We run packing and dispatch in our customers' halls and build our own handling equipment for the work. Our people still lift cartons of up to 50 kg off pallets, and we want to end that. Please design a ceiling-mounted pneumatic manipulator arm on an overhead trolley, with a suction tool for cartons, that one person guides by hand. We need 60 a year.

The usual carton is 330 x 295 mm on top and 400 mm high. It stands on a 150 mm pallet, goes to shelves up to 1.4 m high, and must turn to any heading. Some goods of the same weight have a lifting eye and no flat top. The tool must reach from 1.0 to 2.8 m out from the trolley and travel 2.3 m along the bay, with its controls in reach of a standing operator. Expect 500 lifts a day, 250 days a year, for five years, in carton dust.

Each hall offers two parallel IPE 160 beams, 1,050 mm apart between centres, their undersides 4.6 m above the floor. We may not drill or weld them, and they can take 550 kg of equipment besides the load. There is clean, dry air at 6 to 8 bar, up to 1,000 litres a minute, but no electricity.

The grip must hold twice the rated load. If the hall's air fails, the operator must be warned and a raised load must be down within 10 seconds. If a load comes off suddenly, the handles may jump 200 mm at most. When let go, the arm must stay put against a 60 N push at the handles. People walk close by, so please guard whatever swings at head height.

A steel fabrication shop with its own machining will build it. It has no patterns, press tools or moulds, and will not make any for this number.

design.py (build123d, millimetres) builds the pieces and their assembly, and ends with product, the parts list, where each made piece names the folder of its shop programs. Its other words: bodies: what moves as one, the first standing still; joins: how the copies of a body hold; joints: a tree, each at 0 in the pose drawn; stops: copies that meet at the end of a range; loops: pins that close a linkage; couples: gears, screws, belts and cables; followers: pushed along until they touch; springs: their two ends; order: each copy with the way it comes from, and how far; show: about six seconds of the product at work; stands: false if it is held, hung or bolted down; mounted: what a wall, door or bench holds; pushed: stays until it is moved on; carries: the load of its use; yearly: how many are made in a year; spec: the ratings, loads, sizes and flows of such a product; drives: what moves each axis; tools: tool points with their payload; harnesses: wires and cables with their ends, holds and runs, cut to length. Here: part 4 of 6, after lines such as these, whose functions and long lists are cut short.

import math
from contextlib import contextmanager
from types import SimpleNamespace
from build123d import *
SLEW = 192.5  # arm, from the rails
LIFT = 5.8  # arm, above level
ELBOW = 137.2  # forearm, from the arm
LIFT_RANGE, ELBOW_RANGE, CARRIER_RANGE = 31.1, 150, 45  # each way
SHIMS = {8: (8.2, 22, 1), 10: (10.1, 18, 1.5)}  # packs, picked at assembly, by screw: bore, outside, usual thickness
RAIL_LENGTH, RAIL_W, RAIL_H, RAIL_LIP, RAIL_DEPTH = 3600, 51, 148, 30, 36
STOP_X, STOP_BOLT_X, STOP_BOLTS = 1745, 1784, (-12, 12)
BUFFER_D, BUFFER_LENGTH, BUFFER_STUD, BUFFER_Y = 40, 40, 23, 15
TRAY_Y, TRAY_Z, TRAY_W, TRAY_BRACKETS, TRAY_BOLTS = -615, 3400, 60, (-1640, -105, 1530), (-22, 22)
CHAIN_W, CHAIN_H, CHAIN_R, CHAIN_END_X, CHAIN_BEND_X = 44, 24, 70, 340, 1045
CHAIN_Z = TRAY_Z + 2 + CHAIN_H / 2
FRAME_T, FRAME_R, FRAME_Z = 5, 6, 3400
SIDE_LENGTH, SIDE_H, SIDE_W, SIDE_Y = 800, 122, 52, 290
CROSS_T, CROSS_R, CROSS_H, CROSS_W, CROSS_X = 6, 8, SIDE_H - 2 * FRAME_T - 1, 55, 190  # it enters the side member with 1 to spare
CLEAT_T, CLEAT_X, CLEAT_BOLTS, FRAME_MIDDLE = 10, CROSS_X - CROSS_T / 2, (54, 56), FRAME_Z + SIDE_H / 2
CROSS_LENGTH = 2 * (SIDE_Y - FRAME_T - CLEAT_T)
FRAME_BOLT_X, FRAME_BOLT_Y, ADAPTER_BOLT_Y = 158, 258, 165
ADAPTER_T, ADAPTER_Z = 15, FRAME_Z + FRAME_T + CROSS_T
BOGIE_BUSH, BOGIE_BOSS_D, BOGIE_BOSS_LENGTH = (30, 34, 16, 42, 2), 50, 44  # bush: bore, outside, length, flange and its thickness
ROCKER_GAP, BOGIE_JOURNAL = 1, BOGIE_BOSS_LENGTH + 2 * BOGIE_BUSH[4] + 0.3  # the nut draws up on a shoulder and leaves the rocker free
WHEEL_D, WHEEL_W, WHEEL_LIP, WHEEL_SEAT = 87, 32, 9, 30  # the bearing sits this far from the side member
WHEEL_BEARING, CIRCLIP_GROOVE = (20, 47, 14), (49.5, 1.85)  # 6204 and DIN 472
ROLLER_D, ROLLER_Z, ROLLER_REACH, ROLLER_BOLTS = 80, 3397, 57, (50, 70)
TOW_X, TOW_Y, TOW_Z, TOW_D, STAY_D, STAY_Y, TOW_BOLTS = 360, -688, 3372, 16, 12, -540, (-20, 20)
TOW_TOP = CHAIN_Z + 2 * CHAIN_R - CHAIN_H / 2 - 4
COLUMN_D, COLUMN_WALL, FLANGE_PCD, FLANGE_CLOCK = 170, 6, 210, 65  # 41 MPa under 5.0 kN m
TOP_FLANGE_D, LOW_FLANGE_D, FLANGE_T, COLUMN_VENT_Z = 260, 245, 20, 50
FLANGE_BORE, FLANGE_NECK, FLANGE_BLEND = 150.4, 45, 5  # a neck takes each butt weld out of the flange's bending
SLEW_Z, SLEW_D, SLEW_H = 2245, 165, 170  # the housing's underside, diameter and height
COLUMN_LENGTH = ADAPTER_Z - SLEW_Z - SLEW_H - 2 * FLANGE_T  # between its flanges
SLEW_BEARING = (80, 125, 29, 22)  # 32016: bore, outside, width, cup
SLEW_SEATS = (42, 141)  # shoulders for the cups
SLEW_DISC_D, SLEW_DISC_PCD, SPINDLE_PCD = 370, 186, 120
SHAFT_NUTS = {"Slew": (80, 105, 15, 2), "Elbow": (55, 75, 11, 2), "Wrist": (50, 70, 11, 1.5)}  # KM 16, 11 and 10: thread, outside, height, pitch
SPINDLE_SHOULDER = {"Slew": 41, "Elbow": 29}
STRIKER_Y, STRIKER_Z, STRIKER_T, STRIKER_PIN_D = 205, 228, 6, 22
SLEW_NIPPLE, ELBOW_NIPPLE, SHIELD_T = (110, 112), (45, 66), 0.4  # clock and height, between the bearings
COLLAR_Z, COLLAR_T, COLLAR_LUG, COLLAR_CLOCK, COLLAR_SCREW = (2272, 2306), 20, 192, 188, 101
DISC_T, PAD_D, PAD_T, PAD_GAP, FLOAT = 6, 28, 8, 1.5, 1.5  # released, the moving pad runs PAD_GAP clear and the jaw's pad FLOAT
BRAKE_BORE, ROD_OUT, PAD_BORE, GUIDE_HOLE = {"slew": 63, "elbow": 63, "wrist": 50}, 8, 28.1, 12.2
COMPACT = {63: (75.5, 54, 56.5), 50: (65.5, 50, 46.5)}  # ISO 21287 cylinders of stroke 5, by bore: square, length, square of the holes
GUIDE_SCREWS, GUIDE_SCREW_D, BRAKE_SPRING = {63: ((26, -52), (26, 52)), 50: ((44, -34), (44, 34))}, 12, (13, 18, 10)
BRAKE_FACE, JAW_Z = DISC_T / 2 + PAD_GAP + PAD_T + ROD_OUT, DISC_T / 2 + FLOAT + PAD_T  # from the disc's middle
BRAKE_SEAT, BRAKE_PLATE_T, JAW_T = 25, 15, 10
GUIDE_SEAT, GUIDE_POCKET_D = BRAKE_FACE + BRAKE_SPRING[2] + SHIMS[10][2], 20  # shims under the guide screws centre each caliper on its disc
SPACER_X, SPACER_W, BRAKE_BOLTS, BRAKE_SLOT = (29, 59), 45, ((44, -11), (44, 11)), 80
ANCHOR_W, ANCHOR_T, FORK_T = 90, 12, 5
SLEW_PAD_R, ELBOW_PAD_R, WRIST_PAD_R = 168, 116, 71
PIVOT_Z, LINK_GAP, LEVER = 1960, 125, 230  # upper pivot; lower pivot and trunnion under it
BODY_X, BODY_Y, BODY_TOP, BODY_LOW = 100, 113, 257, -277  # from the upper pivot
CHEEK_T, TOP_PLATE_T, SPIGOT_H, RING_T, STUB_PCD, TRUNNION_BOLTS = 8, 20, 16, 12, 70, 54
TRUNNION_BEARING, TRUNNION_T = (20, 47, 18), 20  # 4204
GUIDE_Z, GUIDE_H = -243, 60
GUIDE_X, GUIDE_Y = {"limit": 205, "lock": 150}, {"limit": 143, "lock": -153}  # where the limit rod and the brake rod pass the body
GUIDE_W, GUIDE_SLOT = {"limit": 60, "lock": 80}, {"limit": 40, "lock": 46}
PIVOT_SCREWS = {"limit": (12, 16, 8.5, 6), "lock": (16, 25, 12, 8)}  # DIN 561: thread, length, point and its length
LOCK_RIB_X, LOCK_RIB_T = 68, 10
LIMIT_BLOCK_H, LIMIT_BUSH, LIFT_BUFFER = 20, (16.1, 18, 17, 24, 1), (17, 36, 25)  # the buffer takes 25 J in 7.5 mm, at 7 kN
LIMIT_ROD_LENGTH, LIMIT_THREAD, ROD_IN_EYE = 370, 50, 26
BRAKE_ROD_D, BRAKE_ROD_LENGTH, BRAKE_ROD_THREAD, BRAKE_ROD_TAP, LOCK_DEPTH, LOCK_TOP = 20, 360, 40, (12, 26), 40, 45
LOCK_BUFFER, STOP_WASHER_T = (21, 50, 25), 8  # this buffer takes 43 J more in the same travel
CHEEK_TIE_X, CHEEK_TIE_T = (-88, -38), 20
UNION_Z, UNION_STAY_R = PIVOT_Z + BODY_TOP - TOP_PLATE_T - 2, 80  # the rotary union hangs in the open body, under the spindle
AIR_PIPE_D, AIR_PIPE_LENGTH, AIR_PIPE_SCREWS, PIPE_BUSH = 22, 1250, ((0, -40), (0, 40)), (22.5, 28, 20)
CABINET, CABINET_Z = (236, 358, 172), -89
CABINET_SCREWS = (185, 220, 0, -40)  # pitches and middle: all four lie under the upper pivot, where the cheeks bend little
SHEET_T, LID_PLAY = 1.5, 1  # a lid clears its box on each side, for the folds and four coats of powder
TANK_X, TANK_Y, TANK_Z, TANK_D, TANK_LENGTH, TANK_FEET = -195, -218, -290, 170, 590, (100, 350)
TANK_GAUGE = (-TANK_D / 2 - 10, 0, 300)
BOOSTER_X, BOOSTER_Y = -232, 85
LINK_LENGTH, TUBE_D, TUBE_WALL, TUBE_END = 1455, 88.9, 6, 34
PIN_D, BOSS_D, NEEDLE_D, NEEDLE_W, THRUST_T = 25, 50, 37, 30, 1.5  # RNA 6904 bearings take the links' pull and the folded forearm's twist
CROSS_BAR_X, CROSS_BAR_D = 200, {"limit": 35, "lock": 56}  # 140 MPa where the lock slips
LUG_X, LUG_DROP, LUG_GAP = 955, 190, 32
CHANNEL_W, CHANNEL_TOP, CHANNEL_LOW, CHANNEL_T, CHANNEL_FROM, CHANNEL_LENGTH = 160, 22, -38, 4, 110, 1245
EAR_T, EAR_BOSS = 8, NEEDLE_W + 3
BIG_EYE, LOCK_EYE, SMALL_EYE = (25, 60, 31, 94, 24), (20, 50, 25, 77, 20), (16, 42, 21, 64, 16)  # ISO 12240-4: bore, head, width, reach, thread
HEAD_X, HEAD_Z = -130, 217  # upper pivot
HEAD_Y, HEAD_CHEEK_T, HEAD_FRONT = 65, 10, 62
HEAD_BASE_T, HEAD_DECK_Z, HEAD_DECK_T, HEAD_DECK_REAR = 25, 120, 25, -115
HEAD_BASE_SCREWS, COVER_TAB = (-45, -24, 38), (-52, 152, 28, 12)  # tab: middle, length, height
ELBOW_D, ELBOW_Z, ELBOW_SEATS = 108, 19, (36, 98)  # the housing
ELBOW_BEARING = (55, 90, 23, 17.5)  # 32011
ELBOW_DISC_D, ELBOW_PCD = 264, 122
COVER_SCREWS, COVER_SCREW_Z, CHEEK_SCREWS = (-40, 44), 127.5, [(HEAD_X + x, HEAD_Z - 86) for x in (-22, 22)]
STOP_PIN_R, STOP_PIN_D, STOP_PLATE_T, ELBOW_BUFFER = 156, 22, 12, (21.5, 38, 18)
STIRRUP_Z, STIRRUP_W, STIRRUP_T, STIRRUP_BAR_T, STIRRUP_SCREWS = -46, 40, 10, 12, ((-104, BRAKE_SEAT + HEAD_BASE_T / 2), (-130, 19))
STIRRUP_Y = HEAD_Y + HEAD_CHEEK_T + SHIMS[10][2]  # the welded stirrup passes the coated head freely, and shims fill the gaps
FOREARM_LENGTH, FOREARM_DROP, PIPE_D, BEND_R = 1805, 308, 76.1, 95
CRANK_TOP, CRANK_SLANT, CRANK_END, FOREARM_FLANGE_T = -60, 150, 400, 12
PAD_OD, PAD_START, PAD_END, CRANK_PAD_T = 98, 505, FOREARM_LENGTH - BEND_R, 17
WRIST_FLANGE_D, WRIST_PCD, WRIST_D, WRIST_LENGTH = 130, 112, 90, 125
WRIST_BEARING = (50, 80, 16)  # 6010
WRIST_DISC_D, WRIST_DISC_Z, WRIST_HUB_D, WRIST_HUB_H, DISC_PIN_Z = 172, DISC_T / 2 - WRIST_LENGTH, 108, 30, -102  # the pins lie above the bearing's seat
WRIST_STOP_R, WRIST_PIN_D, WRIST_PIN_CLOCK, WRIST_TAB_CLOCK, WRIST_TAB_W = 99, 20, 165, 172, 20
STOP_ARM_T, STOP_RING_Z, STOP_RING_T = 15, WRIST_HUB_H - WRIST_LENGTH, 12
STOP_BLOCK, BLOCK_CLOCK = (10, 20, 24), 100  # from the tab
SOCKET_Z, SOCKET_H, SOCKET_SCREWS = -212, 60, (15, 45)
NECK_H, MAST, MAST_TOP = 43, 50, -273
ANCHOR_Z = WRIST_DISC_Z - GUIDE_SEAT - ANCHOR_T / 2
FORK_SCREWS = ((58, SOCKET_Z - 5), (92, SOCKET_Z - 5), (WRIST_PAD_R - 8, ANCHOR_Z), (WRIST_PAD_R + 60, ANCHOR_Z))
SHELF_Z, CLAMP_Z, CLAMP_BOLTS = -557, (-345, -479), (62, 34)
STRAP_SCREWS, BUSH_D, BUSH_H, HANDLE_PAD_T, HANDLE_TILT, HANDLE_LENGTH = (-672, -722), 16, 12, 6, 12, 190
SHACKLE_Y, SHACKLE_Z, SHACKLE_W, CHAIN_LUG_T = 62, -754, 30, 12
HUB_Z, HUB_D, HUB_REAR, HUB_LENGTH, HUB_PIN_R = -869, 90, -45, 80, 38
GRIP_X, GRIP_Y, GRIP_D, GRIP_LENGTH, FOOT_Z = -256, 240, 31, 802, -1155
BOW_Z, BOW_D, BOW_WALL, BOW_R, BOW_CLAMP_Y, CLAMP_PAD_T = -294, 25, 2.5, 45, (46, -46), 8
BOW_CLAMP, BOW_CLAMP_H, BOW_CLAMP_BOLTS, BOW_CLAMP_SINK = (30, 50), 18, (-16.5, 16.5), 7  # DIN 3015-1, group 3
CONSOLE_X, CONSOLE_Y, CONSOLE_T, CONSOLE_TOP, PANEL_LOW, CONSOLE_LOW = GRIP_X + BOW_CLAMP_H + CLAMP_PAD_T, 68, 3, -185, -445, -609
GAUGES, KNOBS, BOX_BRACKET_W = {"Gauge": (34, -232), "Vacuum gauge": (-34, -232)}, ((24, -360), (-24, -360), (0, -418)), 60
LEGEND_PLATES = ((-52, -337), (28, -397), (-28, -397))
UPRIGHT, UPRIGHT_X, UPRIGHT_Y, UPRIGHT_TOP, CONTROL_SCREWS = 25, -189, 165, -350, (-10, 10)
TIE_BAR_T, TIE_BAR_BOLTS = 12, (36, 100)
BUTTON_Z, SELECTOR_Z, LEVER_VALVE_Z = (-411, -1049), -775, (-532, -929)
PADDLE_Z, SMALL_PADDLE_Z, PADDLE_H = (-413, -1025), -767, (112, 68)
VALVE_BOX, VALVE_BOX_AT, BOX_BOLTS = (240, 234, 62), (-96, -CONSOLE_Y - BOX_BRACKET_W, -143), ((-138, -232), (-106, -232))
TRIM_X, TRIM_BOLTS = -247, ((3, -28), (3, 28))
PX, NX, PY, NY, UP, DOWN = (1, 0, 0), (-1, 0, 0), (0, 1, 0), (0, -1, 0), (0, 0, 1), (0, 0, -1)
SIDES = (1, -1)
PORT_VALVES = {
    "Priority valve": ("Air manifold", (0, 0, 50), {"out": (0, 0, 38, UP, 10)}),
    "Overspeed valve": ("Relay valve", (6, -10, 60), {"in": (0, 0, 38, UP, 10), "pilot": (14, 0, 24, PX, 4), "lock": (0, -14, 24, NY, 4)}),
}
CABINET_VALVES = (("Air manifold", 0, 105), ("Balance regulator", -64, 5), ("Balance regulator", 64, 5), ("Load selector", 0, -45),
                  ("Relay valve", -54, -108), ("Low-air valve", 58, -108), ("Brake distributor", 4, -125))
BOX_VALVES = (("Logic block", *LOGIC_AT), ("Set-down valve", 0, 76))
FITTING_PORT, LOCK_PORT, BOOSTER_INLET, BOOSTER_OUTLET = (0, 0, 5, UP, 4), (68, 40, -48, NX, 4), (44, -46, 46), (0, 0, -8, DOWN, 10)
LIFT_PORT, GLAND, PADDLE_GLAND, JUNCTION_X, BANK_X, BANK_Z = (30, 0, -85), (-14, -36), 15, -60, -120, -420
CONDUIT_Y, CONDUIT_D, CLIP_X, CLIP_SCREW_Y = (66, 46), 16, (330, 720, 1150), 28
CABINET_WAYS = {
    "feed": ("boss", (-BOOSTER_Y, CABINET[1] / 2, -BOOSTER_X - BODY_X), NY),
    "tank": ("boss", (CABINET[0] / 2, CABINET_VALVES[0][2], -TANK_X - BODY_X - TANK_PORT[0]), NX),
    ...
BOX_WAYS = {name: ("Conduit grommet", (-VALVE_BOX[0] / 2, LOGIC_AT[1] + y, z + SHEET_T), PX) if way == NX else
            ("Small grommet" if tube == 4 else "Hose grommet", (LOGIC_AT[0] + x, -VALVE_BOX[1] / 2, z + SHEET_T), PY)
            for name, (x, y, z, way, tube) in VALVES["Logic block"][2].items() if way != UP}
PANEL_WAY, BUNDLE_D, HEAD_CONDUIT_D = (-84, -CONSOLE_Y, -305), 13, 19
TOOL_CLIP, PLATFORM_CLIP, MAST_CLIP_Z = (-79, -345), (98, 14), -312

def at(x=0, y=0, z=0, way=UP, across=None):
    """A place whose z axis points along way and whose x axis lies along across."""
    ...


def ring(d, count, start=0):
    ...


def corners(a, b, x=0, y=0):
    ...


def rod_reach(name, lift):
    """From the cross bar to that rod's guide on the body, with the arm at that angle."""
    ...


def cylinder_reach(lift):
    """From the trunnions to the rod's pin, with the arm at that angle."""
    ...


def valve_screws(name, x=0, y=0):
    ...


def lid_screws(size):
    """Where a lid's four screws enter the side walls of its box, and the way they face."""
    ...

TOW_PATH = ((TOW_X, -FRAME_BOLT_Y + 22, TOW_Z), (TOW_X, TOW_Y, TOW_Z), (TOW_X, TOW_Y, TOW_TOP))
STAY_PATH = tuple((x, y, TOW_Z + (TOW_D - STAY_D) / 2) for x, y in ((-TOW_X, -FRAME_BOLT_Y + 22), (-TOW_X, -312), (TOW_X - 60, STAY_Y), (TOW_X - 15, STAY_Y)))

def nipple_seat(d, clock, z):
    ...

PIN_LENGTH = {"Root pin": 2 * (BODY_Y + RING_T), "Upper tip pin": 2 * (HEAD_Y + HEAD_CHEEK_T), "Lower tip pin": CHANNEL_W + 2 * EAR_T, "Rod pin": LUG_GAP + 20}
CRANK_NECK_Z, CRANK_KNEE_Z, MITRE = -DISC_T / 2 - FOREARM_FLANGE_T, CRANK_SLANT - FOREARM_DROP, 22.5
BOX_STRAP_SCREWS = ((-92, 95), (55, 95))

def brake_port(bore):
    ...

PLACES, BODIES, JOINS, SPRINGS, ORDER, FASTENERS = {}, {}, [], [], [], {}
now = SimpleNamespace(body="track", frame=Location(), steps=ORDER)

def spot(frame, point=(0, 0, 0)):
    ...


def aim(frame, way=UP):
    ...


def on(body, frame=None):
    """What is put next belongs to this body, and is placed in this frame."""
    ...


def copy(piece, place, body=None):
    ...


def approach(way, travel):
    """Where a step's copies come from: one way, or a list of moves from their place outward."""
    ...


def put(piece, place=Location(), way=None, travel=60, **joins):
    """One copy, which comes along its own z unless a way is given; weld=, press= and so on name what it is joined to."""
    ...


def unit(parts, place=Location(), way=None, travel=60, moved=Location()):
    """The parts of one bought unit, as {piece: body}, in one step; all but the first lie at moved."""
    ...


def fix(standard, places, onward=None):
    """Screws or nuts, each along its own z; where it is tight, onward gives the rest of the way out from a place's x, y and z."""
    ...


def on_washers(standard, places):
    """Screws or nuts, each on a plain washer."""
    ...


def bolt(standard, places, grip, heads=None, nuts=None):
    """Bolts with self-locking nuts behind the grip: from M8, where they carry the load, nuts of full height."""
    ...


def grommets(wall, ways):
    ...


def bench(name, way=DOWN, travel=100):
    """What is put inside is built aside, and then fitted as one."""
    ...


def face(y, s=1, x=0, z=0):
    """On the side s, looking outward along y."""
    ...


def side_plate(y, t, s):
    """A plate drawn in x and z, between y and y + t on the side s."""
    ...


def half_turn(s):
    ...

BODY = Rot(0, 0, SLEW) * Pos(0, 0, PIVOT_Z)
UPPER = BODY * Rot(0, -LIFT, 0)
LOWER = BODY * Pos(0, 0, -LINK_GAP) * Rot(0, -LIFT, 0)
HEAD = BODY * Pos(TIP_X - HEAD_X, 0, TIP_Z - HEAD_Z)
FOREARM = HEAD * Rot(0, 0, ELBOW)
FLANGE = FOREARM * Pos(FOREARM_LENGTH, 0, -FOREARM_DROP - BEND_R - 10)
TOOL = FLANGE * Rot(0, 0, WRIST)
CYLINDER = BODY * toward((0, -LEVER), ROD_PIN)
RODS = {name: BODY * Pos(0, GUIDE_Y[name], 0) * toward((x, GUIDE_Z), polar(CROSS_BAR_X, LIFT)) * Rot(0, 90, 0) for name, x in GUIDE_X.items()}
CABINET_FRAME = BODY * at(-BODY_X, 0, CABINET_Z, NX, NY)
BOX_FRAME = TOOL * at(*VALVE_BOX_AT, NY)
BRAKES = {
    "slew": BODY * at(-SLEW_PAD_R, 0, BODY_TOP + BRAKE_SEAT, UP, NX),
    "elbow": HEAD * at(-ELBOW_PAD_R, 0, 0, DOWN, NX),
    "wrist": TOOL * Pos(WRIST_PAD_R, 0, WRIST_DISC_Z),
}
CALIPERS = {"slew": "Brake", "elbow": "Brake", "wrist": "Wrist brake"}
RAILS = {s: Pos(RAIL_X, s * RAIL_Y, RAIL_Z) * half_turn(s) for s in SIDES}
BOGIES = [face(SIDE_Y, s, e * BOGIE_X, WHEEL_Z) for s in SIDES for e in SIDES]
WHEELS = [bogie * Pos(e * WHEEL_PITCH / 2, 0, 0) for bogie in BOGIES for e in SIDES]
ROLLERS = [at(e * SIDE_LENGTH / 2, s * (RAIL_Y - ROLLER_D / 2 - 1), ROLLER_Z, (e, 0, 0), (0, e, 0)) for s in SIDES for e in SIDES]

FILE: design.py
def fit_end_screw(place):
    """Keeps a bearing on its journal."""
    put("Large washer", place)
    fix("ISO7380 M8x16", [place * Pos(0, 0, 2)])


def fit_bogie(number, way, housing):
    body, pivot = f"bogie {number + 1}", BOGIES[number] * Pos(0, 0, ROCKER_GAP)
    put("Bogie bush", pivot * at(way=DOWN), way, press=housing)
    put("Bogie bush", pivot * Pos(0, 0, -BOGIE_BOSS_LENGTH - 2 * BOGIE_BUSH[4]), tuple(-Vector(way)), press=housing)
    on(body)
    with bench(body, way, 100):
        rocker = put("Bogie rocker", pivot)
        put("Bogie stud", pivot, travel=110, weld=rocker)
        for k, axle in [(k, put("Wheel axle", WHEELS[k], weld=rocker)) for k in (2 * number, 2 * number + 1)]:
            seat = WHEELS[k] * Pos(0, 0, WHEEL_SEAT)
            on(f"wheel {k + 1}")
            with bench(f"wheel {k + 1}", way):
                wheel = put("Wheel", seat * Pos(0, 0, -WHEEL_LIP))
                outer, inner = unit({"6204 outer ring": None, "6204 inner ring": body}, seat)
                put("Bore circlip", seat * Pos(0, 0, WHEEL_BEARING[2]))
            JOINS.extend([[outer, wheel, "press"], [inner, axle, "press"]])
            on(body)
            fit_end_screw(seat * Pos(0, 0, WHEEL_BEARING[2]))
    on_washers("ISO7040 M20", [pivot * at(0, 0, -BOGIE_JOURNAL, DOWN)])
    on("trolley")


def fit_trolley():
    on("trolley", Location())
    with bench("trolley", PX, 2400):
        put("Adapter plate", Pos(0, 0, ADAPTER_Z))
        for e in SIDES:
            with bench("right cross member" if e > 0 else "left cross member", (e, 0, 0)):
                member = put("Cross member", half_turn(e) * Pos(CROSS_X, 0, FRAME_Z + FRAME_T))
                for s in SIDES:
                    put("Frame cleat", face(CROSS_LENGTH / 2, s, e * CLEAT_X, FRAME_MIDDLE), weld=member)
        grommets("Cross member-1", [("Frame grommet", (CROSS_X, 0, FRAME_MIDDLE), NX)])
        adapter_bolts = corners(2 * FRAME_BOLT_X, 2 * ADAPTER_BOLT_Y)
        for x, y in adapter_bolts:  # through a sleeve, both flanges share each bolt's 10 kN
            put("Frame sleeve", Pos(x, y, ADAPTER_Z + ADAPTER_T), NX if x > 0 else PX)
        bolt("ISO4017 M12x130", [Pos(*p, FRAME_Z + FRAME_T + CROSS_H) for p in adapter_bolts], CROSS_H)
        for s, pair in zip(SIDES, ((0, 1), (2, 3))):
            with bench("far side" if s > 0 else "near side", (0, s, 0)):
                member, housings = put("Side member", half_turn(s) * Pos(0, SIDE_Y, FRAME_Z)), {}
                for k in pair:
                    housings[k] = put("Bogie boss", BOGIES[k] * Pos(0, 0, ROCKER_GAP - BOGIE_BUSH[4]), (0, -s, 0), weld=member)
                    put("Roller plate", ROLLERS[k], weld=member)
                for k in pair:
                    fit_bogie(k, (0, s, 0), housings[k])
                    unit({"Roller fork": None, "Guide roller": f"roller {k + 1}"}, ROLLERS[k] * Pos(0, 0, 8), moved=at(0, 0, ROLLER_REACH, PY))
                    fix("ISO4762 M6x10", [ROLLERS[k] * Pos(*p, 11) for p in corners(*ROLLER_BOLTS)])
            fix("ISO4017 M10x16", [face(SIDE_Y, s, *p) for e in SIDES for p in corners(*CLEAT_BOLTS, e * CLEAT_X, FRAME_MIDDLE)])
        bolt("ISO4017 M12x30", [Pos(*p, ADAPTER_Z) for p in corners(2 * FRAME_BOLT_X, 2 * FRAME_BOLT_Y)], FRAME_T + CROSS_T,
             heads=lambda x, y, _: [(-x / 2, 0, 0), (0, -y / 3, 30), (0, 0, 150)])
        with bench("air pipe", UP, AIR_PIPE_LENGTH):
            put("Pipe flange", Pos(0, 0, ADAPTER_Z + ADAPTER_T), weld=put("Air pipe", Pos(0, 0, UNION_Z)))
            put("Supply elbow", SUPPLY_ELBOW)
        fix("ISO4762 M6x16", [Pos(*p, ADAPTER_Z + ADAPTER_T + FRAME_T) for p in AIR_PIPE_SCREWS])
    for k, (s, turn) in enumerate((s, turn) for s in SIDES for turn in (0, 180)):
        on("track", RAILS[s] * Pos(0, 0, RAIL_H / 2) * Rot(0, turn, 0))
        with bench(f"end stop {k + 1}", PX):
            put("End stop", Pos(STOP_X, 0, 0))
            put("Buffer", at(STOP_X, BUFFER_Y, 0, NX))
        bolt("ISO4017 M10x65", [at(STOP_BOLT_X, RAIL_W, z, PY) for z in STOP_BOLTS], RAIL_W - 1)
    on("track", Location())
    ends = [copy("Chain end", Pos(CHAIN_END_X, TRAY_Y, CHAIN_Z)), copy("Moving chain end", Pos(CHAIN_END_X, TRAY_Y, CHAIN_Z + 2 * CHAIN_R), "trolley")]
    put("Energy chain", Pos(CHAIN_END_X, TRAY_Y, CHAIN_Z), [(0, 0, 50), (0, -150, 0)])
    now.steps[-1]["put"] += ends
    fix("ISO4762 M5x12", [at(CHAIN_END_X - 15, TRAY_Y + s * 15, TRAY_Z, DOWN) for s in SIDES])
    on("trolley")
    with bench("tow frame", [(0, 0, -20), (0, -520, 0)]):
        arm = put("Tow arm", Pos(TOW_PATH[0]))
        knuckle = put("Tow knuckle", Pos(TOW_X, STAY_Y, TOW_Z), PY, 340, weld=arm)
        stay = put("Tow stay", Pos(STAY_PATH[0]), NX, weld=knuckle)
        for e, tube in zip(SIDES, (arm, stay)):
            put("Tow foot", Pos(e * TOW_X, -FRAME_BOLT_Y, FRAME_Z - 10), weld=tube)
        put("Tow plate", Pos(TOW_PATH[-1]), weld=arm)
        put("Tube plug", at(*TOW_PATH[0], PY), press=arm)
    bolt("ISO4762 M8x35", [at(e * TOW_X + x, -FRAME_BOLT_Y, FRAME_Z - 20, DOWN) for e in SIDES for x in TOW_BOLTS], 20 + FRAME_T, nuts=lambda *_: [(0, 80, 0)])
    fix("ISO4762 M5x16", [at(CHAIN_END_X - 15, TRAY_Y + s * 15, TOW_TOP, DOWN) for s in SIDES])


def fit_spindle(name, housing, seats, width, body, angle, shield=0):
    """Two taper roller bearings back to back, the seal, the spindle, its nut and the catch nut; the frame is the housing's."""
    low, high = seats
    rings = [unit({f"{name} bearing cup": None, f"{name} bearing cone": body}, place) for place in (at(0, 0, low, DOWN), Pos(0, 0, high))]
    put(f"{name} seal", Pos(0, 0, 0), DOWN, press=housing)
    on(body)
    spindle = put(f"{name} spindle", Pos(0, 0, low - width - SPINDLE_SHOULDER[name]) * Rot(0, 0, angle), DOWN, 240)
    for cup, cone in rings:
        JOINS.extend([[cup, housing, "press"], [cone, spindle, "press"]])
    if shield:
        put(f"{name} shield", Pos(0, 0, high + width))
    for k in (0, 1):
        put(f"{name} nut", Pos(0, 0, high + width + shield + k * SHAFT_NUTS[name][2]))


def fit_column():
    low = ADAPTER_Z - FLANGE_T - COLUMN_LENGTH
    on("trolley", Location())
    with bench("column", DOWN, AIR_PIPE_LENGTH):
        tube = put("Column tube", Rot(0, 0, FLANGE_CLOCK) * Pos(0, 0, low + FLANGE_NECK))
        put("Column top flange", Rot(0, 0, FLANGE_CLOCK) * at(0, 0, ADAPTER_Z, DOWN), UP, weld=tube)
        put("Column low flange", Rot(0, 0, FLANGE_CLOCK) * Pos(0, 0, low - FLANGE_T), DOWN, weld=tube)
    bolt("ISO4017 M16x60", [Pos(*p, ADAPTER_Z + ADAPTER_T) for p in ring(FLANGE_PCD, 4, FLANGE_CLOCK)], ADAPTER_T + FLANGE_T,
         heads=lambda x, y, _: [(0, 0, 14), (-75 - x, 0, 0), (0, 0, 200)])
    on("trolley", Pos(0, 0, SLEW_Z))
    with bench("slewing swivel", DOWN, 270):
        fit_spindle("Slew", put("Slew housing"), SLEW_SEATS, SLEW_BEARING[2], "body", SLEW)
        put("Pipe bush", Pos(0, 0, PIVOT_Z + BODY_TOP - SPIGOT_H - SLEW_Z), DOWN, press="Slew spindle-1")
        on("trolley")
        put("Grease nipple", nipple_seat(SLEW_D, *SLEW_NIPPLE))
        put("Slew disc", Pos(0, 0, -DISC_T), DOWN)
        fix("ISO4762 M8x16", [at(*p, -DISC_T, DOWN) for p in ring(SLEW_DISC_PCD, 6)])
    on("trolley", Location())
    bolt("ISO4017 M16x65", [Pos(*p, low) for p in ring(FLANGE_PCD, 4, FLANGE_CLOCK)], FLANGE_T + 20)
    for k, z in enumerate(COLLAR_Z):
        on("trolley", Pos(0, 0, z) * Rot(0, 0, COLLAR_CLOCK))
        with bench(f"stop collar {k + 1}", PX, 130):
            half = put("Collar half", clamp="Slew housing-1")
            lug = put("Collar lug", Pos(0, 0, -FRAME_T), DOWN, weld=half)
            post = put("Collar post", Pos(COLLAR_LUG - 30, 0, 0), weld=lug)
            put("Collar lug", Pos(0, 0, COLLAR_T), weld=[half, post])
        put("Collar half", Rot(0, 0, 180), NX, 130, clamp="Slew housing-1")
        fix("ISO4762 M6x30", [at(s * 15, s * COLLAR_SCREW, COLLAR_T / 2, (s, 0, 0)) for s in SIDES])


def fit_caliper(name, body, way=PX):
    """The frame is at the pads, in the disc's middle. Two springs lift the released caliper against the heads of its guide screws."""
    frame, bore, kind = now.frame, BRAKE_BORE[name], CALIPERS[name]
    (_, length, pitch), foot = COMPACT[bore], SHIMS[10][2] - GUIDE_SEAT
    on(body, BRAKES[name])
    for p in GUIDE_SCREWS[bore]:
        put("Shim pack", Pos(*p, -GUIDE_SEAT), [(0, 0, 12), (60, 0, 0)])
        spring = put("Brake spring", Pos(*p, foot), [(0, 0, 8), (60, 0, 0)])
        SPRINGS.append({"copy": spring, "from": [body, spot(now.frame, (*p, foot))], "to": [f"{name} caliper", spot(now.frame, (*p, -BRAKE_FACE))]})
    on(f"{name} caliper")
    with bench(f"{name} caliper", way, 110):
        put(f"{kind} plate", Pos(0, 0, -BRAKE_FACE))
        with bench(f"{name} brake cylinder"):
            unit({f"{kind} cylinder": None, f"{kind} piston": f"{name} piston"}, Pos(0, 0, -BRAKE_FACE))
            put("Brake fitting", Pos(0, 0, -BRAKE_FACE) * at(*brake_port(bore), PX))
            on(f"{name} piston")
            put("Brake pad", Pos(0, 0, ROD_OUT - BRAKE_FACE))
        on(f"{name} caliper")
        fix(f"ISO4762 M6x{5 * round(length / 5) + 10}", [at(*p, -BRAKE_FACE - length, DOWN) for p in corners(pitch, pitch)])
        put("Brake spacer", Pos(0, 0, BRAKE_PLATE_T - BRAKE_FACE))
        with bench(f"{name} jaw", UP):
            put("Brake jaw", Pos(0, 0, JAW_Z))
            put("Brake pad", at(0, 0, JAW_Z, DOWN))
        fix("ISO4762 M10x40", [Pos(*p, JAW_Z + JAW_T) for p in BRAKE_BOLTS])
    on(body)
    for p in GUIDE_SCREWS[bore]:
        put("Guide screw", Pos(*p, BRAKE_PLATE_T - BRAKE_FACE), travel=43)
    on(body, frame)


def fit_body():
    on("body", BODY)
    with bench("body"):
        top = put("Body top", Pos(0, 0, BODY_TOP - TOP_PLATE_T))
        for s, name, piece in zip(SIDES, GUIDE_X, ("Rod guide", "Lock fork")):
            cheek = put("Body cheek", half_turn(s) * Pos(0, BODY_Y, 0), DOWN, weld=top)
            put("Pivot ring", face(BODY_Y, s), weld=cheek)
            put("Stub plate", Pos(0, 0, -LINK_GAP) * side_plate(BODY_Y - CHEEK_T - RING_T, RING_T, s), DOWN, 330, weld=cheek)
            fork = put(piece, at(GUIDE_X[name], GUIDE_Y[name], GUIDE_Z, PX), (0, s, 0), weld=cheek)
        put("Lock rib", at(LOCK_RIB_X + LOCK_RIB_T / 2, -BODY_Y, GUIDE_Z + GUIDE_H / 2, NX, NY), NY, weld=[cheek, fork])
        put("Cheek tie", Pos(0, 0, -LINK_GAP - CHEEK_TIE_T / 2), DOWN, 180, weld=["Stub plate-1", "Stub plate-2"])
        put("Striker bracket", Pos(25, 0, STRIKER_Z), PY, weld="Body cheek-1")
        put("Striker pin", Pos(25, STRIKER_Y + STRIKER_PIN_D / 2, STRIKER_Z + 58), PY)
        fix("ISO7380 M8x20", [at(25, STRIKER_Y - STRIKER_T, STRIKER_Z + z, NY) for z in (70, 88)])
    fix("ISO4762 M12x35", [at(*p, BODY_TOP - TOP_PLATE_T, DOWN) for p in ring(SPINDLE_PCD, 8, 22.5)])
    fix("ROD M6x40", [UNION_SEAT * Pos(UNION_STAY_R, 0, 22)])
    fix("ISO4032 M6", [at(UNION_STAY_R, 0, BODY_TOP - TOP_PLATE_T, DOWN)])
    unit({"Union rotor": "trolley", "Union body": None}, UNION_SEAT)
    fit_caliper("slew", "body")


def fit_pin(piece, x=0, z=0):
    """A pivot pin with a washer and a screw at each end."""
    length = PIN_LENGTH[piece]
    put(piece, face(0, 1, x, z), travel=length + 10)
    for s in SIDES:
        put("Pin washer", face(length / 2, s, x, z), travel=20)
    fix("ISO4762 M10x16", [face(length / 2 + 4, s, x, z) for s in SIDES])


def fit_links():
    inner = BODY_Y - CHEEK_T - RING_T
    on("upper link", BODY)
    with bench("upper link", [(64, 0, 0), (0, 0, -400)]):
        on("upper link", UPPER)
        tube = put("Arm tube")
        bosses = [put(piece, face(0, 1, x), travel=180, weld=tube) for piece, x in (("Root boss", 0), ("Tip boss", LINK_LENGTH))]
        put("Cross bar", face(0, 1, CROSS_BAR_X), NY, 180, weld=tube)
        for x, way in ((3 - TUBE_END, NX), (LINK_LENGTH + TUBE_END - 3, PX)):
            put("Arm cap", at(x, 0, 0, way), weld=tube)
        for s in SIDES:
            put("Cylinder lug", Pos(LUG_X, 0, -LUG_DROP) * side_plate(LUG_GAP / 2, 10, s), DOWN, weld=tube)
        for sleeve, x, y in zip(bosses, (0, LINK_LENGTH), (inner, HEAD_Y)):
            for s in SIDES:
                put("Needle bearing", face(y - 2 - NEEDLE_W, s, x), press=sleeve)
    on("body", BODY)
    for s in SIDES:
        put("Thrust washer", face(inner - THRUST_T, s), DOWN, 320)
    fit_pin("Root pin")
    with bench("lower link", DOWN, 260):
        on("lower link", LOWER)
        channel, bosses = put("Link channel"), []
        for s in SIDES:
            ear = put("Root ear", side_plate(CHANNEL_W / 2 - CHANNEL_T - EAR_T, EAR_T, s), DOWN, weld=channel)
            bosses.append(put("Ear boss", face(inner - 2, s), weld=ear))
            put("Tip ear", Pos(LINK_LENGTH, 0, 0) * side_plate(CHANNEL_W / 2, EAR_T, s), (0, s, 0), weld=channel)
        for s, sleeve in zip(SIDES, bosses):
            put("Needle bearing", face(inner - 2 - NEEDLE_W, s), press=sleeve)
        for x in CLIP_X:
            put("Conduit clip", Pos(x, 0, CHANNEL_TOP))
        fix("ISO4762 M4x8", [Pos(x, CLIP_SCREW_Y, CHANNEL_TOP + 4) for x in CLIP_X])
    on("body", BODY)
    for s in SIDES:
        put("Thrust washer", face(inner - THRUST_T, s, 0, -LINK_GAP), DOWN, 200)
        put("Stub pin", face(BODY_Y, s, 0, -LINK_GAP))
        fix("ISO4762 M8x25", [face(BODY_Y + 8, s, x, z - LINK_GAP) for x, z in ring(STUB_PCD, 4, 45)])


def fit_head():
    low_z, deck_z, outside = HEAD_Z - LINK_GAP, HEAD_DECK_Z + HEAD_DECK_T, HEAD_Y + HEAD_CHEEK_T
    on("head", HEAD)
    with bench("elbow head", PX, 200):
        plates, bosses = [put("Head base", Pos(0, 0, BRAKE_SEAT))], []
        housing = put("Elbow housing", Pos(0, 0, ELBOW_Z), DOWN, 130, weld=plates[0])
        plates.append(put("Head deck", Pos(0, 0, HEAD_DECK_Z), weld=housing))
        for s in SIDES:
            cheek = put("Head cheek", side_plate(HEAD_Y, HEAD_CHEEK_T, s), (0, s, 0), weld=plates)
            bosses.append(put("Ear boss", face(CHANNEL_W / 2 - 2, s, HEAD_X, low_z), weld=cheek))
        for s, sleeve in zip(SIDES, bosses):
            put("Needle bearing", face(CHANNEL_W / 2 - 2 - NEEDLE_W, s, HEAD_X, low_z), press=sleeve)
        put("Tube junction", Pos(JUNCTION_X, 0, deck_z))
        fix("ISO4762 M5x35", [at(JUNCTION_X, s * 42, HEAD_DECK_Z, DOWN) for s in SIDES], lambda x, y, _: [(15, y / 3, 0), (0, 2 * y, 0)])
        on("head", HEAD * Pos(0, 0, ELBOW_Z))
        put("Grease nipple", nipple_seat(ELBOW_D, *ELBOW_NIPPLE))
        fit_spindle("Elbow", housing, ELBOW_SEATS, ELBOW_BEARING[2], "forearm", ELBOW, SHIELD_T)
        on("forearm", FOREARM)
        fix("ROD M10x45", [at(*p, DISC_T / 2 + 12 - 45, DOWN) for p in ring(ELBOW_PCD, 6)])
        put("Elbow disc", Pos(0, 0, -DISC_T / 2), DOWN)
        fit_caliper("elbow", "head")
        on("head", HEAD)
        with bench("elbow stop", NX):
            bar = put("Stirrup bar", Pos(-STOP_PIN_R, 0, STIRRUP_Z))
            pin = put("Elbow stop pin", at(-STOP_PIN_R, 0, STIRRUP_Z + STIRRUP_BAR_T - 2, DOWN), weld=bar)
            for s in SIDES:
                put("Stirrup strap", side_plate(STIRRUP_Y, STIRRUP_T, s), (0, s, 0), weld=bar)
            put("Elbow buffer", at(-STOP_PIN_R, 0, STIRRUP_Z, DOWN), press=pin)
        for s in SIDES:
            for p in STIRRUP_SCREWS:
                put("Shim pack", face(outside, s, *p), PX)
                fix("ISO4762 M10x20", [face(STIRRUP_Y + STIRRUP_T, s, *p)])
            fix("ISO7380 M6x10", [*[face(outside, s, *p) for p in CHEEK_SCREWS], face(HEAD_Y, s, HEAD_BASE_SCREWS[0], BRAKE_SEAT + HEAD_BASE_T / 2)])
        on("forearm", FOREARM)
        fit_forearm()
    on("head", HEAD)
    for s in SIDES:
        put("Thrust washer", face(HEAD_Y - THRUST_T, s, HEAD_X, HEAD_Z), UP, 80)
    fit_pin("Upper tip pin", HEAD_X, HEAD_Z)
    on("lower link")
    for s in SIDES:
        put("Thrust washer", face(CHANNEL_W / 2 - THRUST_T, s, HEAD_X, low_z), PX, 120)
    fit_pin("Lower tip pin", HEAD_X, low_z)


def fit_forearm():
    lengths = {"root": Pos(0, 0, CRANK_TOP) * Rot(0, 90, 0), "slant": Pos(0, 0, CRANK_KNEE_Z) * Rot(0, 2 * MITRE, 0), "run": Pos(CRANK_SLANT, 0, -FOREARM_DROP)}
    with bench("forearm"):
        last = put("Crank root", Pos(0, 0, CRANK_NECK_Z) * Rot(0, 90, 0), DOWN, weld=put("Forearm flange", Pos(0, 0, CRANK_NECK_Z)))
        outer = inner = put("Stop plate", Pos(0, 0, CRANK_TOP), DOWN, 140, weld=last)
        for piece, place, way in (
            ("Crank slant", lengths["slant"], DOWN),
            ("Crank run", lengths["run"], PX),
            ("Forearm tube", at(CRANK_END, 0, -FOREARM_DROP, PX), PX),
            ("Pipe bend", Pos(FOREARM_LENGTH, 0, -FOREARM_DROP - BEND_R), PX),
            ("Tool flange", FOREARM.inverse() * FLANGE, DOWN),
        ):
            last = put(piece, place, way, weld=last)  # full-penetration butt welds
        for which, place in lengths.items():
            outer = put(f"Outer {which} pad", place, NY, 120, glue=outer)
            inner = put(f"Inner {which} pad", place * Rot(180, 0, 0), PY, 120, glue=[inner, outer])
        for s in SIDES:
            put("Forearm pad", at(PAD_START, 0, -FOREARM_DROP, PX, (0, 0, s)), (0, s, 0), glue="Forearm tube-1")
        put("Bend pad", Pos(FOREARM_LENGTH, 0, -FOREARM_DROP - BEND_R), NY, glue="Pipe bend-1")
        put("Bend pad", at(FOREARM_LENGTH - BEND_R, 0, -FOREARM_DROP - BEND_R, PX, UP) * Pos(BEND_R, 0, 0), PY, glue="Pipe bend-1")
    fix("ISO7040 M10", [at(*p, CRANK_NECK_Z, DOWN) for p in ring(ELBOW_PCD, 6)])


def fit_cylinder():
    inner = BODY_Y - CHEEK_T
    on("body", BODY)
    with bench("lift cylinder", DOWN, 200):
        on("barrel", CYLINDER)
        eye = Pos(cylinder_reach(LIFT), 0, 0) * Rot(0, 90, 0)
        unit({"Cylinder barrel": None, "Piston rod": "piston"}, moved=eye * Pos(0, 0, -BIG_EYE[3]))
        unit({"Rod eye": "piston", "Rod eye ball": "upper link"}, eye)
        put("Blocking valve", at(*LIFT_PORT, DOWN, PY))
        for s in SIDES:
            on("body", BODY * Pos(0, 0, -LEVER))
            with bench("near trunnion block" if s > 0 else "far trunnion block", (0, s, 0)):
                seat = put("Trunnion block", face(inner - TRUNNION_T, s))
                outer, _ = unit({"4204 outer ring": None, "4204 inner ring": "barrel"}, face(inner - TRUNNION_BEARING[2], s))
                JOINS.append([outer, seat, "press"])
    for s in SIDES:
        on("body")
        fix("ISO4762 M8x20", [face(BODY_Y, s, *p) for p in corners(TRUNNION_BOLTS, TRUNNION_BOLTS)])
        on("barrel")
        fit_end_screw(face(inner, s))
    on("upper link", UPPER)
    fit_pin("Rod pin", LUG_X, -LUG_DROP)


def fit_rod_guides():
    on("limit block", RODS["limit"])
    with bench("limit block"):
        guide = put("Limit block")
        put("Limit bush", at(0, 0, LIMIT_BLOCK_H / 2 + LIMIT_BUSH[4], DOWN), UP, press=guide)
        put("Lift buffer", at(0, 0, -LIMIT_BLOCK_H / 2, DOWN), glue=guide)
    fit_pivot_screws("Pivot screw", "limit")
    on("lock block", RODS["lock"])
    with bench("rod lock"):
        put("Lock buffer", at(0, 0, -LOCK_DEPTH, DOWN), glue=put("Rod lock"))
    fit_pivot_screws("Lock screw", "lock")


def fit_pivot_screws(piece, name):
    on("body")
    for s in SIDES:
        put(piece, face(GUIDE_W[name] / 2, s), travel=PIVOT_SCREWS[name][1] + 1)


def fit_rod_eye(piece, name, sizes, s):
    """The eye on the cross bar, and its jam nut. Gives how far the rod still slides to the top of the lift."""
    bore, _, width, reach, thread = sizes
    eye_z = rod_reach(name, LIFT)
    on(f"{name} rod", RODS[name])
    unit({piece: None, f"{piece} ball": "upper link"}, Pos(0, 0, eye_z), (0, s, 0))
    on("upper link")
    fix(f"ISO4762 M{bore}x{2.5 * bore:g}", [face(width / 2, s, 0, eye_z)])
    on(f"{name} rod")
    fix(f"ISO4035 M{thread}", [Pos(0, 0, eye_z - reach - thread / 2)])
    now.steps[-1].update(approach((0, s, 0), 60))  # held in line while the rod is screwed through it
    return rod_reach(name, LIFT_RANGE) - eye_z


def fit_rods():
    slide = fit_rod_eye("Small eye", "limit", SMALL_EYE, 1)
    put("Limit rod", at(0, 0, rod_reach("limit", LIFT) - SMALL_EYE[3] + ROD_IN_EYE, DOWN), travel=400)
    put("Stop nut", at(0, 0, -slide - LIMIT_BLOCK_H / 2 - LIFT_BUFFER[2], DOWN))
    end = -fit_rod_eye("Lock eye", "lock", LOCK_EYE, -1) - LOCK_DEPTH - LOCK_BUFFER[2]
    put("Brake rod", Pos(0, 0, end), DOWN, 400)
    put("Stop washer", at(0, 0, end, DOWN))
    fix("ISO4017 M12x30", [at(0, 0, end - STOP_WASHER_T, DOWN)])

def fit_valve(name, x, y):
    put(name, Pos(x, y, SHEET_T), travel=180)
    fix("ISO7380 M5x10", [at(*p, 0, DOWN) for p in valve_screws(name, x, y)])
    for piece, (host, seat, _) in PORT_VALVES.items():
        if host == name:
            put(piece, Pos(x, y, SHEET_T) * Pos(*seat))


def lid_seat(size, depth):
    return at(0, 0, size[2] - 14 + depth, DOWN)


def fit_rivet_nuts(box, size):
    for point, way in lid_screws(size):
        put("Rivet nut", at(*point, way), travel=15, crimp=box)


def fit_lid_screws(size):
    fix("ISO7380 M4x12", [at(*(Vector(p) + Vector(way) * (SHEET_T + LID_PLAY)), way) for p, way in lid_screws(size)])


def fit_cabinet():
    top = CABINET_Z + CABINET[1] / 2
    on("body", CABINET_FRAME)
    with bench("cabinet", UP, 200):
        grommets(put("Cabinet"), CABINET_WAYS.values())
        fit_rivet_nuts("Cabinet-1", CABINET)
        for valve in CABINET_VALVES:
            fit_valve(*valve)
        on("body", BODY)
        put("Booster", Pos(BOOSTER_X, BOOSTER_Y, top))
        fix("ISO7380 M5x10", [at(BOOSTER_X, BOOSTER_Y + s * 18, top - SHEET_T, DOWN) for s in SIDES], lambda *_: [(-80, 0, 0)])
        put("Feed tee", Pos(BOOSTER_X, BOOSTER_Y, top) * at(*BOOSTER_INLET, PX))
        put("Reservoir", Pos(TANK_X, TANK_Y, TANK_Z), NY)
        fix("ISO4762 M8x12", [at(TANK_X, SHEET_T - CABINET[0] / 2, TANK_Z + z, PY) for z in TANK_FEET])
        put("Drain cock", at(TANK_X, TANK_Y, TANK_Z - 8, DOWN, NX))
        put("Safety valve", Pos(TANK_X, TANK_Y, TANK_Z + TANK_LENGTH + 8))
        unit({"Tank gauge": None, "Tank gauge dial": None}, Pos(TANK_X, TANK_Y, TANK_Z) * at(*TANK_GAUGE, NX, NY))
        on("body", CABINET_FRAME)
    fix("ISO4762 M5x8", [Pos(*p, SHEET_T) for p in corners(*CABINET_SCREWS)])


def fit_ball_bearing(number, place, housing_body, shaft, travel):
    """Pressed on by its inner ring; the outer one slides into its seat, so no force passes the balls."""
    _, inner = unit({f"{number} outer ring": housing_body, f"{number} inner ring": None}, place, travel=travel)
    JOINS.append([inner, shaft, "press"])


def fit_wrist():
    width = WRIST_BEARING[2]
    on("forearm", FLANGE)
    fix("ROD M8x35", [at(*p, -25, DOWN) for p in ring(WRIST_PCD, 6, 30)])
    with bench("tool swivel"):
        housing = put("Wrist housing")
        tab = Pos(0, 0, STOP_RING_Z) * Rot(0, 0, WRIST_TAB_CLOCK)
        notch = tab * Rot(0, 0, BLOCK_CLOCK)
        put("Stop block", notch * Pos(WRIST_D / 2, 0, 1), aim(notch, PX), weld=housing)
        put("Wrist cushion", notch * Pos(0, 0, STOP_RING_T + 0.5), DOWN, glue=housing)
        on("stop ring")
        with bench("stop ring"):
            put("Stop pad", tab, aim(tab, PX), glue=put("Wrist stop ring", tab))
        on("forearm")
        disc = put("Wrist disc", way=DOWN)
        for k in range(4):
            put("Disc pin", Rot(0, 0, 90 * k) * at(WRIST_HUB_D / 2, 0, DISC_PIN_Z, PX, UP), travel=20, press=[disc, housing])
        on("tool", TOOL)
        with bench("wrist shaft", DOWN, 140):
            shaft = put("Wrist shaft", Pos(0, 0, SOCKET_Z))
            fit_ball_bearing(6010, Pos(0, 0, -WRIST_LENGTH), "forearm", shaft, 130)
            put("Wrist spacer", Pos(0, 0, width - WRIST_LENGTH), travel=120)
        fit_ball_bearing(6010, Pos(0, 0, -2 * width), "forearm", shaft, 60)
        put("Wrist nut", Pos(0, 0, -width))
    on("forearm", FLANGE)
    fix("ISO7040 M8", [at(*p, -12, DOWN) for p in ring(WRIST_PCD, 6, 30)])
    on("tool", TOOL * Pos(0, 0, SOCKET_Z + SOCKET_H) * Rot(0, 0, WRIST_PIN_CLOCK))
    with bench("stop arm", DOWN, 160):
        put("Wrist stop pin", Pos(WRIST_STOP_R, 0, 4), weld=put("Wrist stop arm"))
    fix("ISO4762 M8x20", [face(35, s, 0, STOP_ARM_T / 2) for s in SIDES])


def fit_mast():
    side = MAST / 2
    on("tool", TOOL)
    with bench("mast"):
        tube = put("Mast tube", Pos(0, 0, HUB_Z))
        hub = put("Head hub", at(HUB_REAR, 0, HUB_Z, PX), DOWN, weld=tube)
        put("Plunger lug", at(HUB_REAR, 0, HUB_Z, PX), DOWN, weld=hub)
        for z in STRAP_SCREWS:
            put("Tapped boss", face(side - BUSH_H, 1, 0, z), weld=tube)
        cap = put("Mast cap", Pos(0, 0, MAST_TOP), weld=tube)
        put("Mast gusset", at(side, -3, MAST_TOP, PY), PX, weld=[tube, cap])
        shelf = put("Mast shelf", Pos(0, 0, SHELF_Z), PY, weld=tube)
        put("Mast gusset", at(-3, side, SHELF_Z + 10, PX), PY, weld=[tube, shelf])
        put("Chain lug", at(-CHAIN_LUG_T / 2, SHACKLE_Y, SHACKLE_Z, PX), PY, weld=tube)
        neck = put("Mast neck", at(-32, 0, MAST_TOP + 8, UP, NY), weld=cap)
        platform = put("Mast platform", Pos(0, 0, SOCKET_Z - 10), weld=neck)
        put("Mast socket", Pos(0, 0, SOCKET_Z), weld=platform)
    on_washers("ISO4017 M8x16", [face(30, s, 0, SOCKET_Z + z) for s in SIDES for z in SOCKET_SCREWS])
    for clip in (face(side, -1, 0, MAST_CLIP_Z), at(*PLATFORM_CLIP, SOCKET_Z - 10, DOWN)):
        put("Tube clip", clip)
        fix("ISO4762 M4x8", [clip * Pos(0, 0, 3)])
    for s in SIDES:
        put("Brake fork", side_plate(ANCHOR_W / 2, FORK_T, s), (0, s, 0))
        fix("ISO4762 M5x12", [face(ANCHOR_W / 2 + FORK_T, s, *p) for p in FORK_SCREWS[:2]])
    with bench("wrist brake", PX, 110):
        put("Brake anchor", Pos(WRIST_PAD_R, 0, ANCHOR_Z - ANCHOR_T / 2))
        fit_caliper("wrist", "tool", NX)
    fix("ISO4762 M5x12", [face(ANCHOR_W / 2 + FORK_T, s, *p) for s in SIDES for p in FORK_SCREWS[2:]])
    put("Chain strap", way=PY)
    y, z = side + 3 + HANDLE_PAD_T, sum(STRAP_SCREWS) / 2
    handle = face(y, 1, 0, z) * Rot(HANDLE_TILT, 0, 0)
    with bench("steadying handle", PY):
        pad = put("Handle pad", face(y - HANDLE_PAD_T, 1, 0, z))
        put("Hand grip", handle * Pos(0, 0, HANDLE_LENGTH - 114), travel=130, press=put("Strap handle", handle, weld=pad))
    fix("ISO7380 M8x20", [face(y, 1, 0, z) for z in STRAP_SCREWS])
    sling = put("Chain sling", Pos(0, SHACKLE_Y, SHACKLE_Z), linked="Chain lug-1")
    now.steps[-1] = {"put": [sling], "in_place": "opened"}  # the shackle's pin is unscrewed, and screwed home through the lug


def control(z):
    """On the left upright's inner side, facing the operator."""
    return at(UPRIGHT_X - 10, UPRIGHT_Y - UPRIGHT / 2 - 34, z, NX, NY)


def fit_handles():
    tie_z = CONSOLE_LOW - 8 - TIE_BAR_T
    with bench("handles", NX, 150):
        tie = put("Handle tie", Pos(UPRIGHT_X, 0, tie_z))
        for s, piece in zip(SIDES, ("Left upright", "Right upright")):
            put(piece, Pos(UPRIGHT_X, s * UPRIGHT_Y, FOOT_Z), (0, s, 0), weld=tie)
        for s, tube in zip(SIDES, ("Left upright-1", "Right upright-1")):
            put("Square plug", Pos(UPRIGHT_X, s * UPRIGHT_Y, UPRIGHT_TOP), press=tube)
            put("Square insert", Pos(UPRIGHT_X, s * UPRIGHT_Y, FOOT_Z), DOWN, press=tube)
        put("Handle foot", Pos(0, 0, FOOT_Z - 6), DOWN)
        fix("ISO7380 M8x20", [at(UPRIGHT_X, s * UPRIGHT_Y, FOOT_Z - 6, DOWN) for s in SIDES])
        with bench("bow", UP):
            bow = put("Handle bow")
            for s in SIDES:
                put("Handle sleeve", Pos(GRIP_X, s * GRIP_Y, FOOT_Z), DOWN, GRIP_LENGTH + 20, press=bow)
                put("Round insert", Pos(GRIP_X, s * GRIP_Y, FOOT_Z), DOWN, press=bow)
            for y in BOW_CLAMP_Y:
                for e in SIDES:
                    put("Clamp half", at(GRIP_X, y, BOW_Z, (e, 0, 0)), clamp=bow)
        fix("ISO7380 M8x20", [at(GRIP_X, s * GRIP_Y, FOOT_Z - 6, DOWN) for s in SIDES])
    bolt("ISO4017 M8x30", [at(*p, tie_z, DOWN) for p in corners(*TIE_BAR_BOLTS, UPRIGHT_X)], 8 + TIE_BAR_T)
    head = GRIP_X - BOW_CLAMP_H + BOW_CLAMP_SINK
    for y in BOW_CLAMP_Y:
        put("Clamp pad", at(CONSOLE_X, y, BOW_Z, NX), (0, math.copysign(1, y), 0))
        bolt("ISO4762 M6x50", [at(head, y, BOW_Z + z, NX) for z in BOW_CLAMP_BOLTS], CONSOLE_X + CONSOLE_T - head)


def fit_console():
    on("tool", TOOL)
    with bench("console", NX, 150):
        console = put("Console")
        side = put("Console side", side_plate(CONSOLE_Y - CONSOLE_T, CONSOLE_T, -1), NY, weld=console)
        put("Console back", at(-MAST / 2 - 8, 0, 0, PX), weld=[console, side])
        put("Console base", Pos(0, 0, CONSOLE_LOW - 8), DOWN, weld=[console, side])
        put("Box bracket", Pos((BOX_BOLTS[0][0] + BOX_BOLTS[1][0]) / 2, -CONSOLE_Y - BOX_BRACKET_W / 2, BOX_BOLTS[0][1]), NY)
        with bench("valve box", NY):
            on("tool", BOX_FRAME)
            grommets(put("Valve box"), BOX_WAYS.values())
            fit_rivet_nuts("Valve box-1", VALVE_BOX)
            put("Box strap", Pos(0, 0, -3), DOWN)
            bolt("ISO7380 M5x12", [at(*p, -3, DOWN) for p in BOX_STRAP_SCREWS], 3 + SHEET_T)
            for valve in BOX_VALVES:
                fit_valve(*valve)
        on("tool", TOOL)
        bolt("ISO4762 M6x75", [at(x, VALVE_BOX_AT[1] - SHEET_T, z, NY) for x, z in BOX_BOLTS], SHEET_T + BOX_BRACKET_W + CONSOLE_T)
        fit_handles()
        put("Trim regulator", Pos(TRIM_X, 0, CONSOLE_LOW - 8), DOWN)
        fix("ISO4017 M8x20", [Pos(TRIM_X + x, y, CONSOLE_LOW) for x, y in TRIM_BOLTS])
        for name, p in GAUGES.items():
            unit({name: None, f"{name} dial": None}, at(CONSOLE_X, *p, NX, NY))
            put("Gauge nut", at(CONSOLE_X + CONSOLE_T, *p, PX), travel=20)
        for p in KNOBS:
            put("Panel knob", at(CONSOLE_X, *p, NX, NY))
            put("Knob nut", at(CONSOLE_X + CONSOLE_T, *p, PX), travel=45)
        for p in LEGEND_PLATES:
            put("Legend plate", at(CONSOLE_X, *p, NX), glue=console)
        put("Valve bank", face(CONSOLE_Y, 1, BANK_X, BANK_Z), travel=30)
        bolt("ISO4762 M5x16", [face(CONSOLE_Y + 4, 1, BANK_X, BANK_Z + s * 80) for s in SIDES], 4 + CONSOLE_T)
        clip = face(CONSOLE_Y, 1, *TOOL_CLIP) * Rot(0, 0, -90)
        put("Console clip", clip)
        bolt("ISO4762 M4x12", [clip * Pos(0, 0, 3)], 3 + CONSOLE_T)
        grommets(side, [("Panel grommet", PANEL_WAY, PY)])
        for z in (*BUTTON_Z, SELECTOR_Z):
            unit({"Control box": None, "Control cover": None, "Push button" if z in BUTTON_Z else "Selector lever": None}, control(z), [(0, -8, 0), (-150, 0, 0)])
        for z in LEVER_VALVE_Z:
            put("Lever valve", control(z))
        fix("ISO4762 M5x12", [face(UPRIGHT_Y - UPRIGHT / 2 + 2, 1, UPRIGHT_X, z + dz) for z in (*BUTTON_Z, SELECTOR_Z, *LEVER_VALVE_Z) for dz in CONTROL_SCREWS],
            lambda *_: [(0, 40, 0)])
        for z in (*PADDLE_Z, SMALL_PADDLE_Z):
            name = "Paddle" if z in PADDLE_Z else "Small paddle"
            unit({f"{name} base": None, f"{name} cover": None, **({"Paddle button": None} if z in PADDLE_Z else {})}, paddle(z), NX)
            fix("ISO4762 M5x12", [at(UPRIGHT_X - UPRIGHT / 2 + 2, -UPRIGHT_Y, z + dz, PX) for dz in CONTROL_SCREWS], lambda *_: [(40, 0, 0)])
    for z in CLAMP_Z:
        put("Mast clamp", at(MAST / 2, 0, z, PX))
        fix("ISO4762 M6x65", [at(MAST / 2 + 8, *p, PX) for p in corners(*CLAMP_BOLTS, 0, z)])


def paddle(z):
    """On the right upright, facing the operator."""
    return at(UPRIGHT_X - UPRIGHT / 2, -UPRIGHT_Y, z, UP, NX)
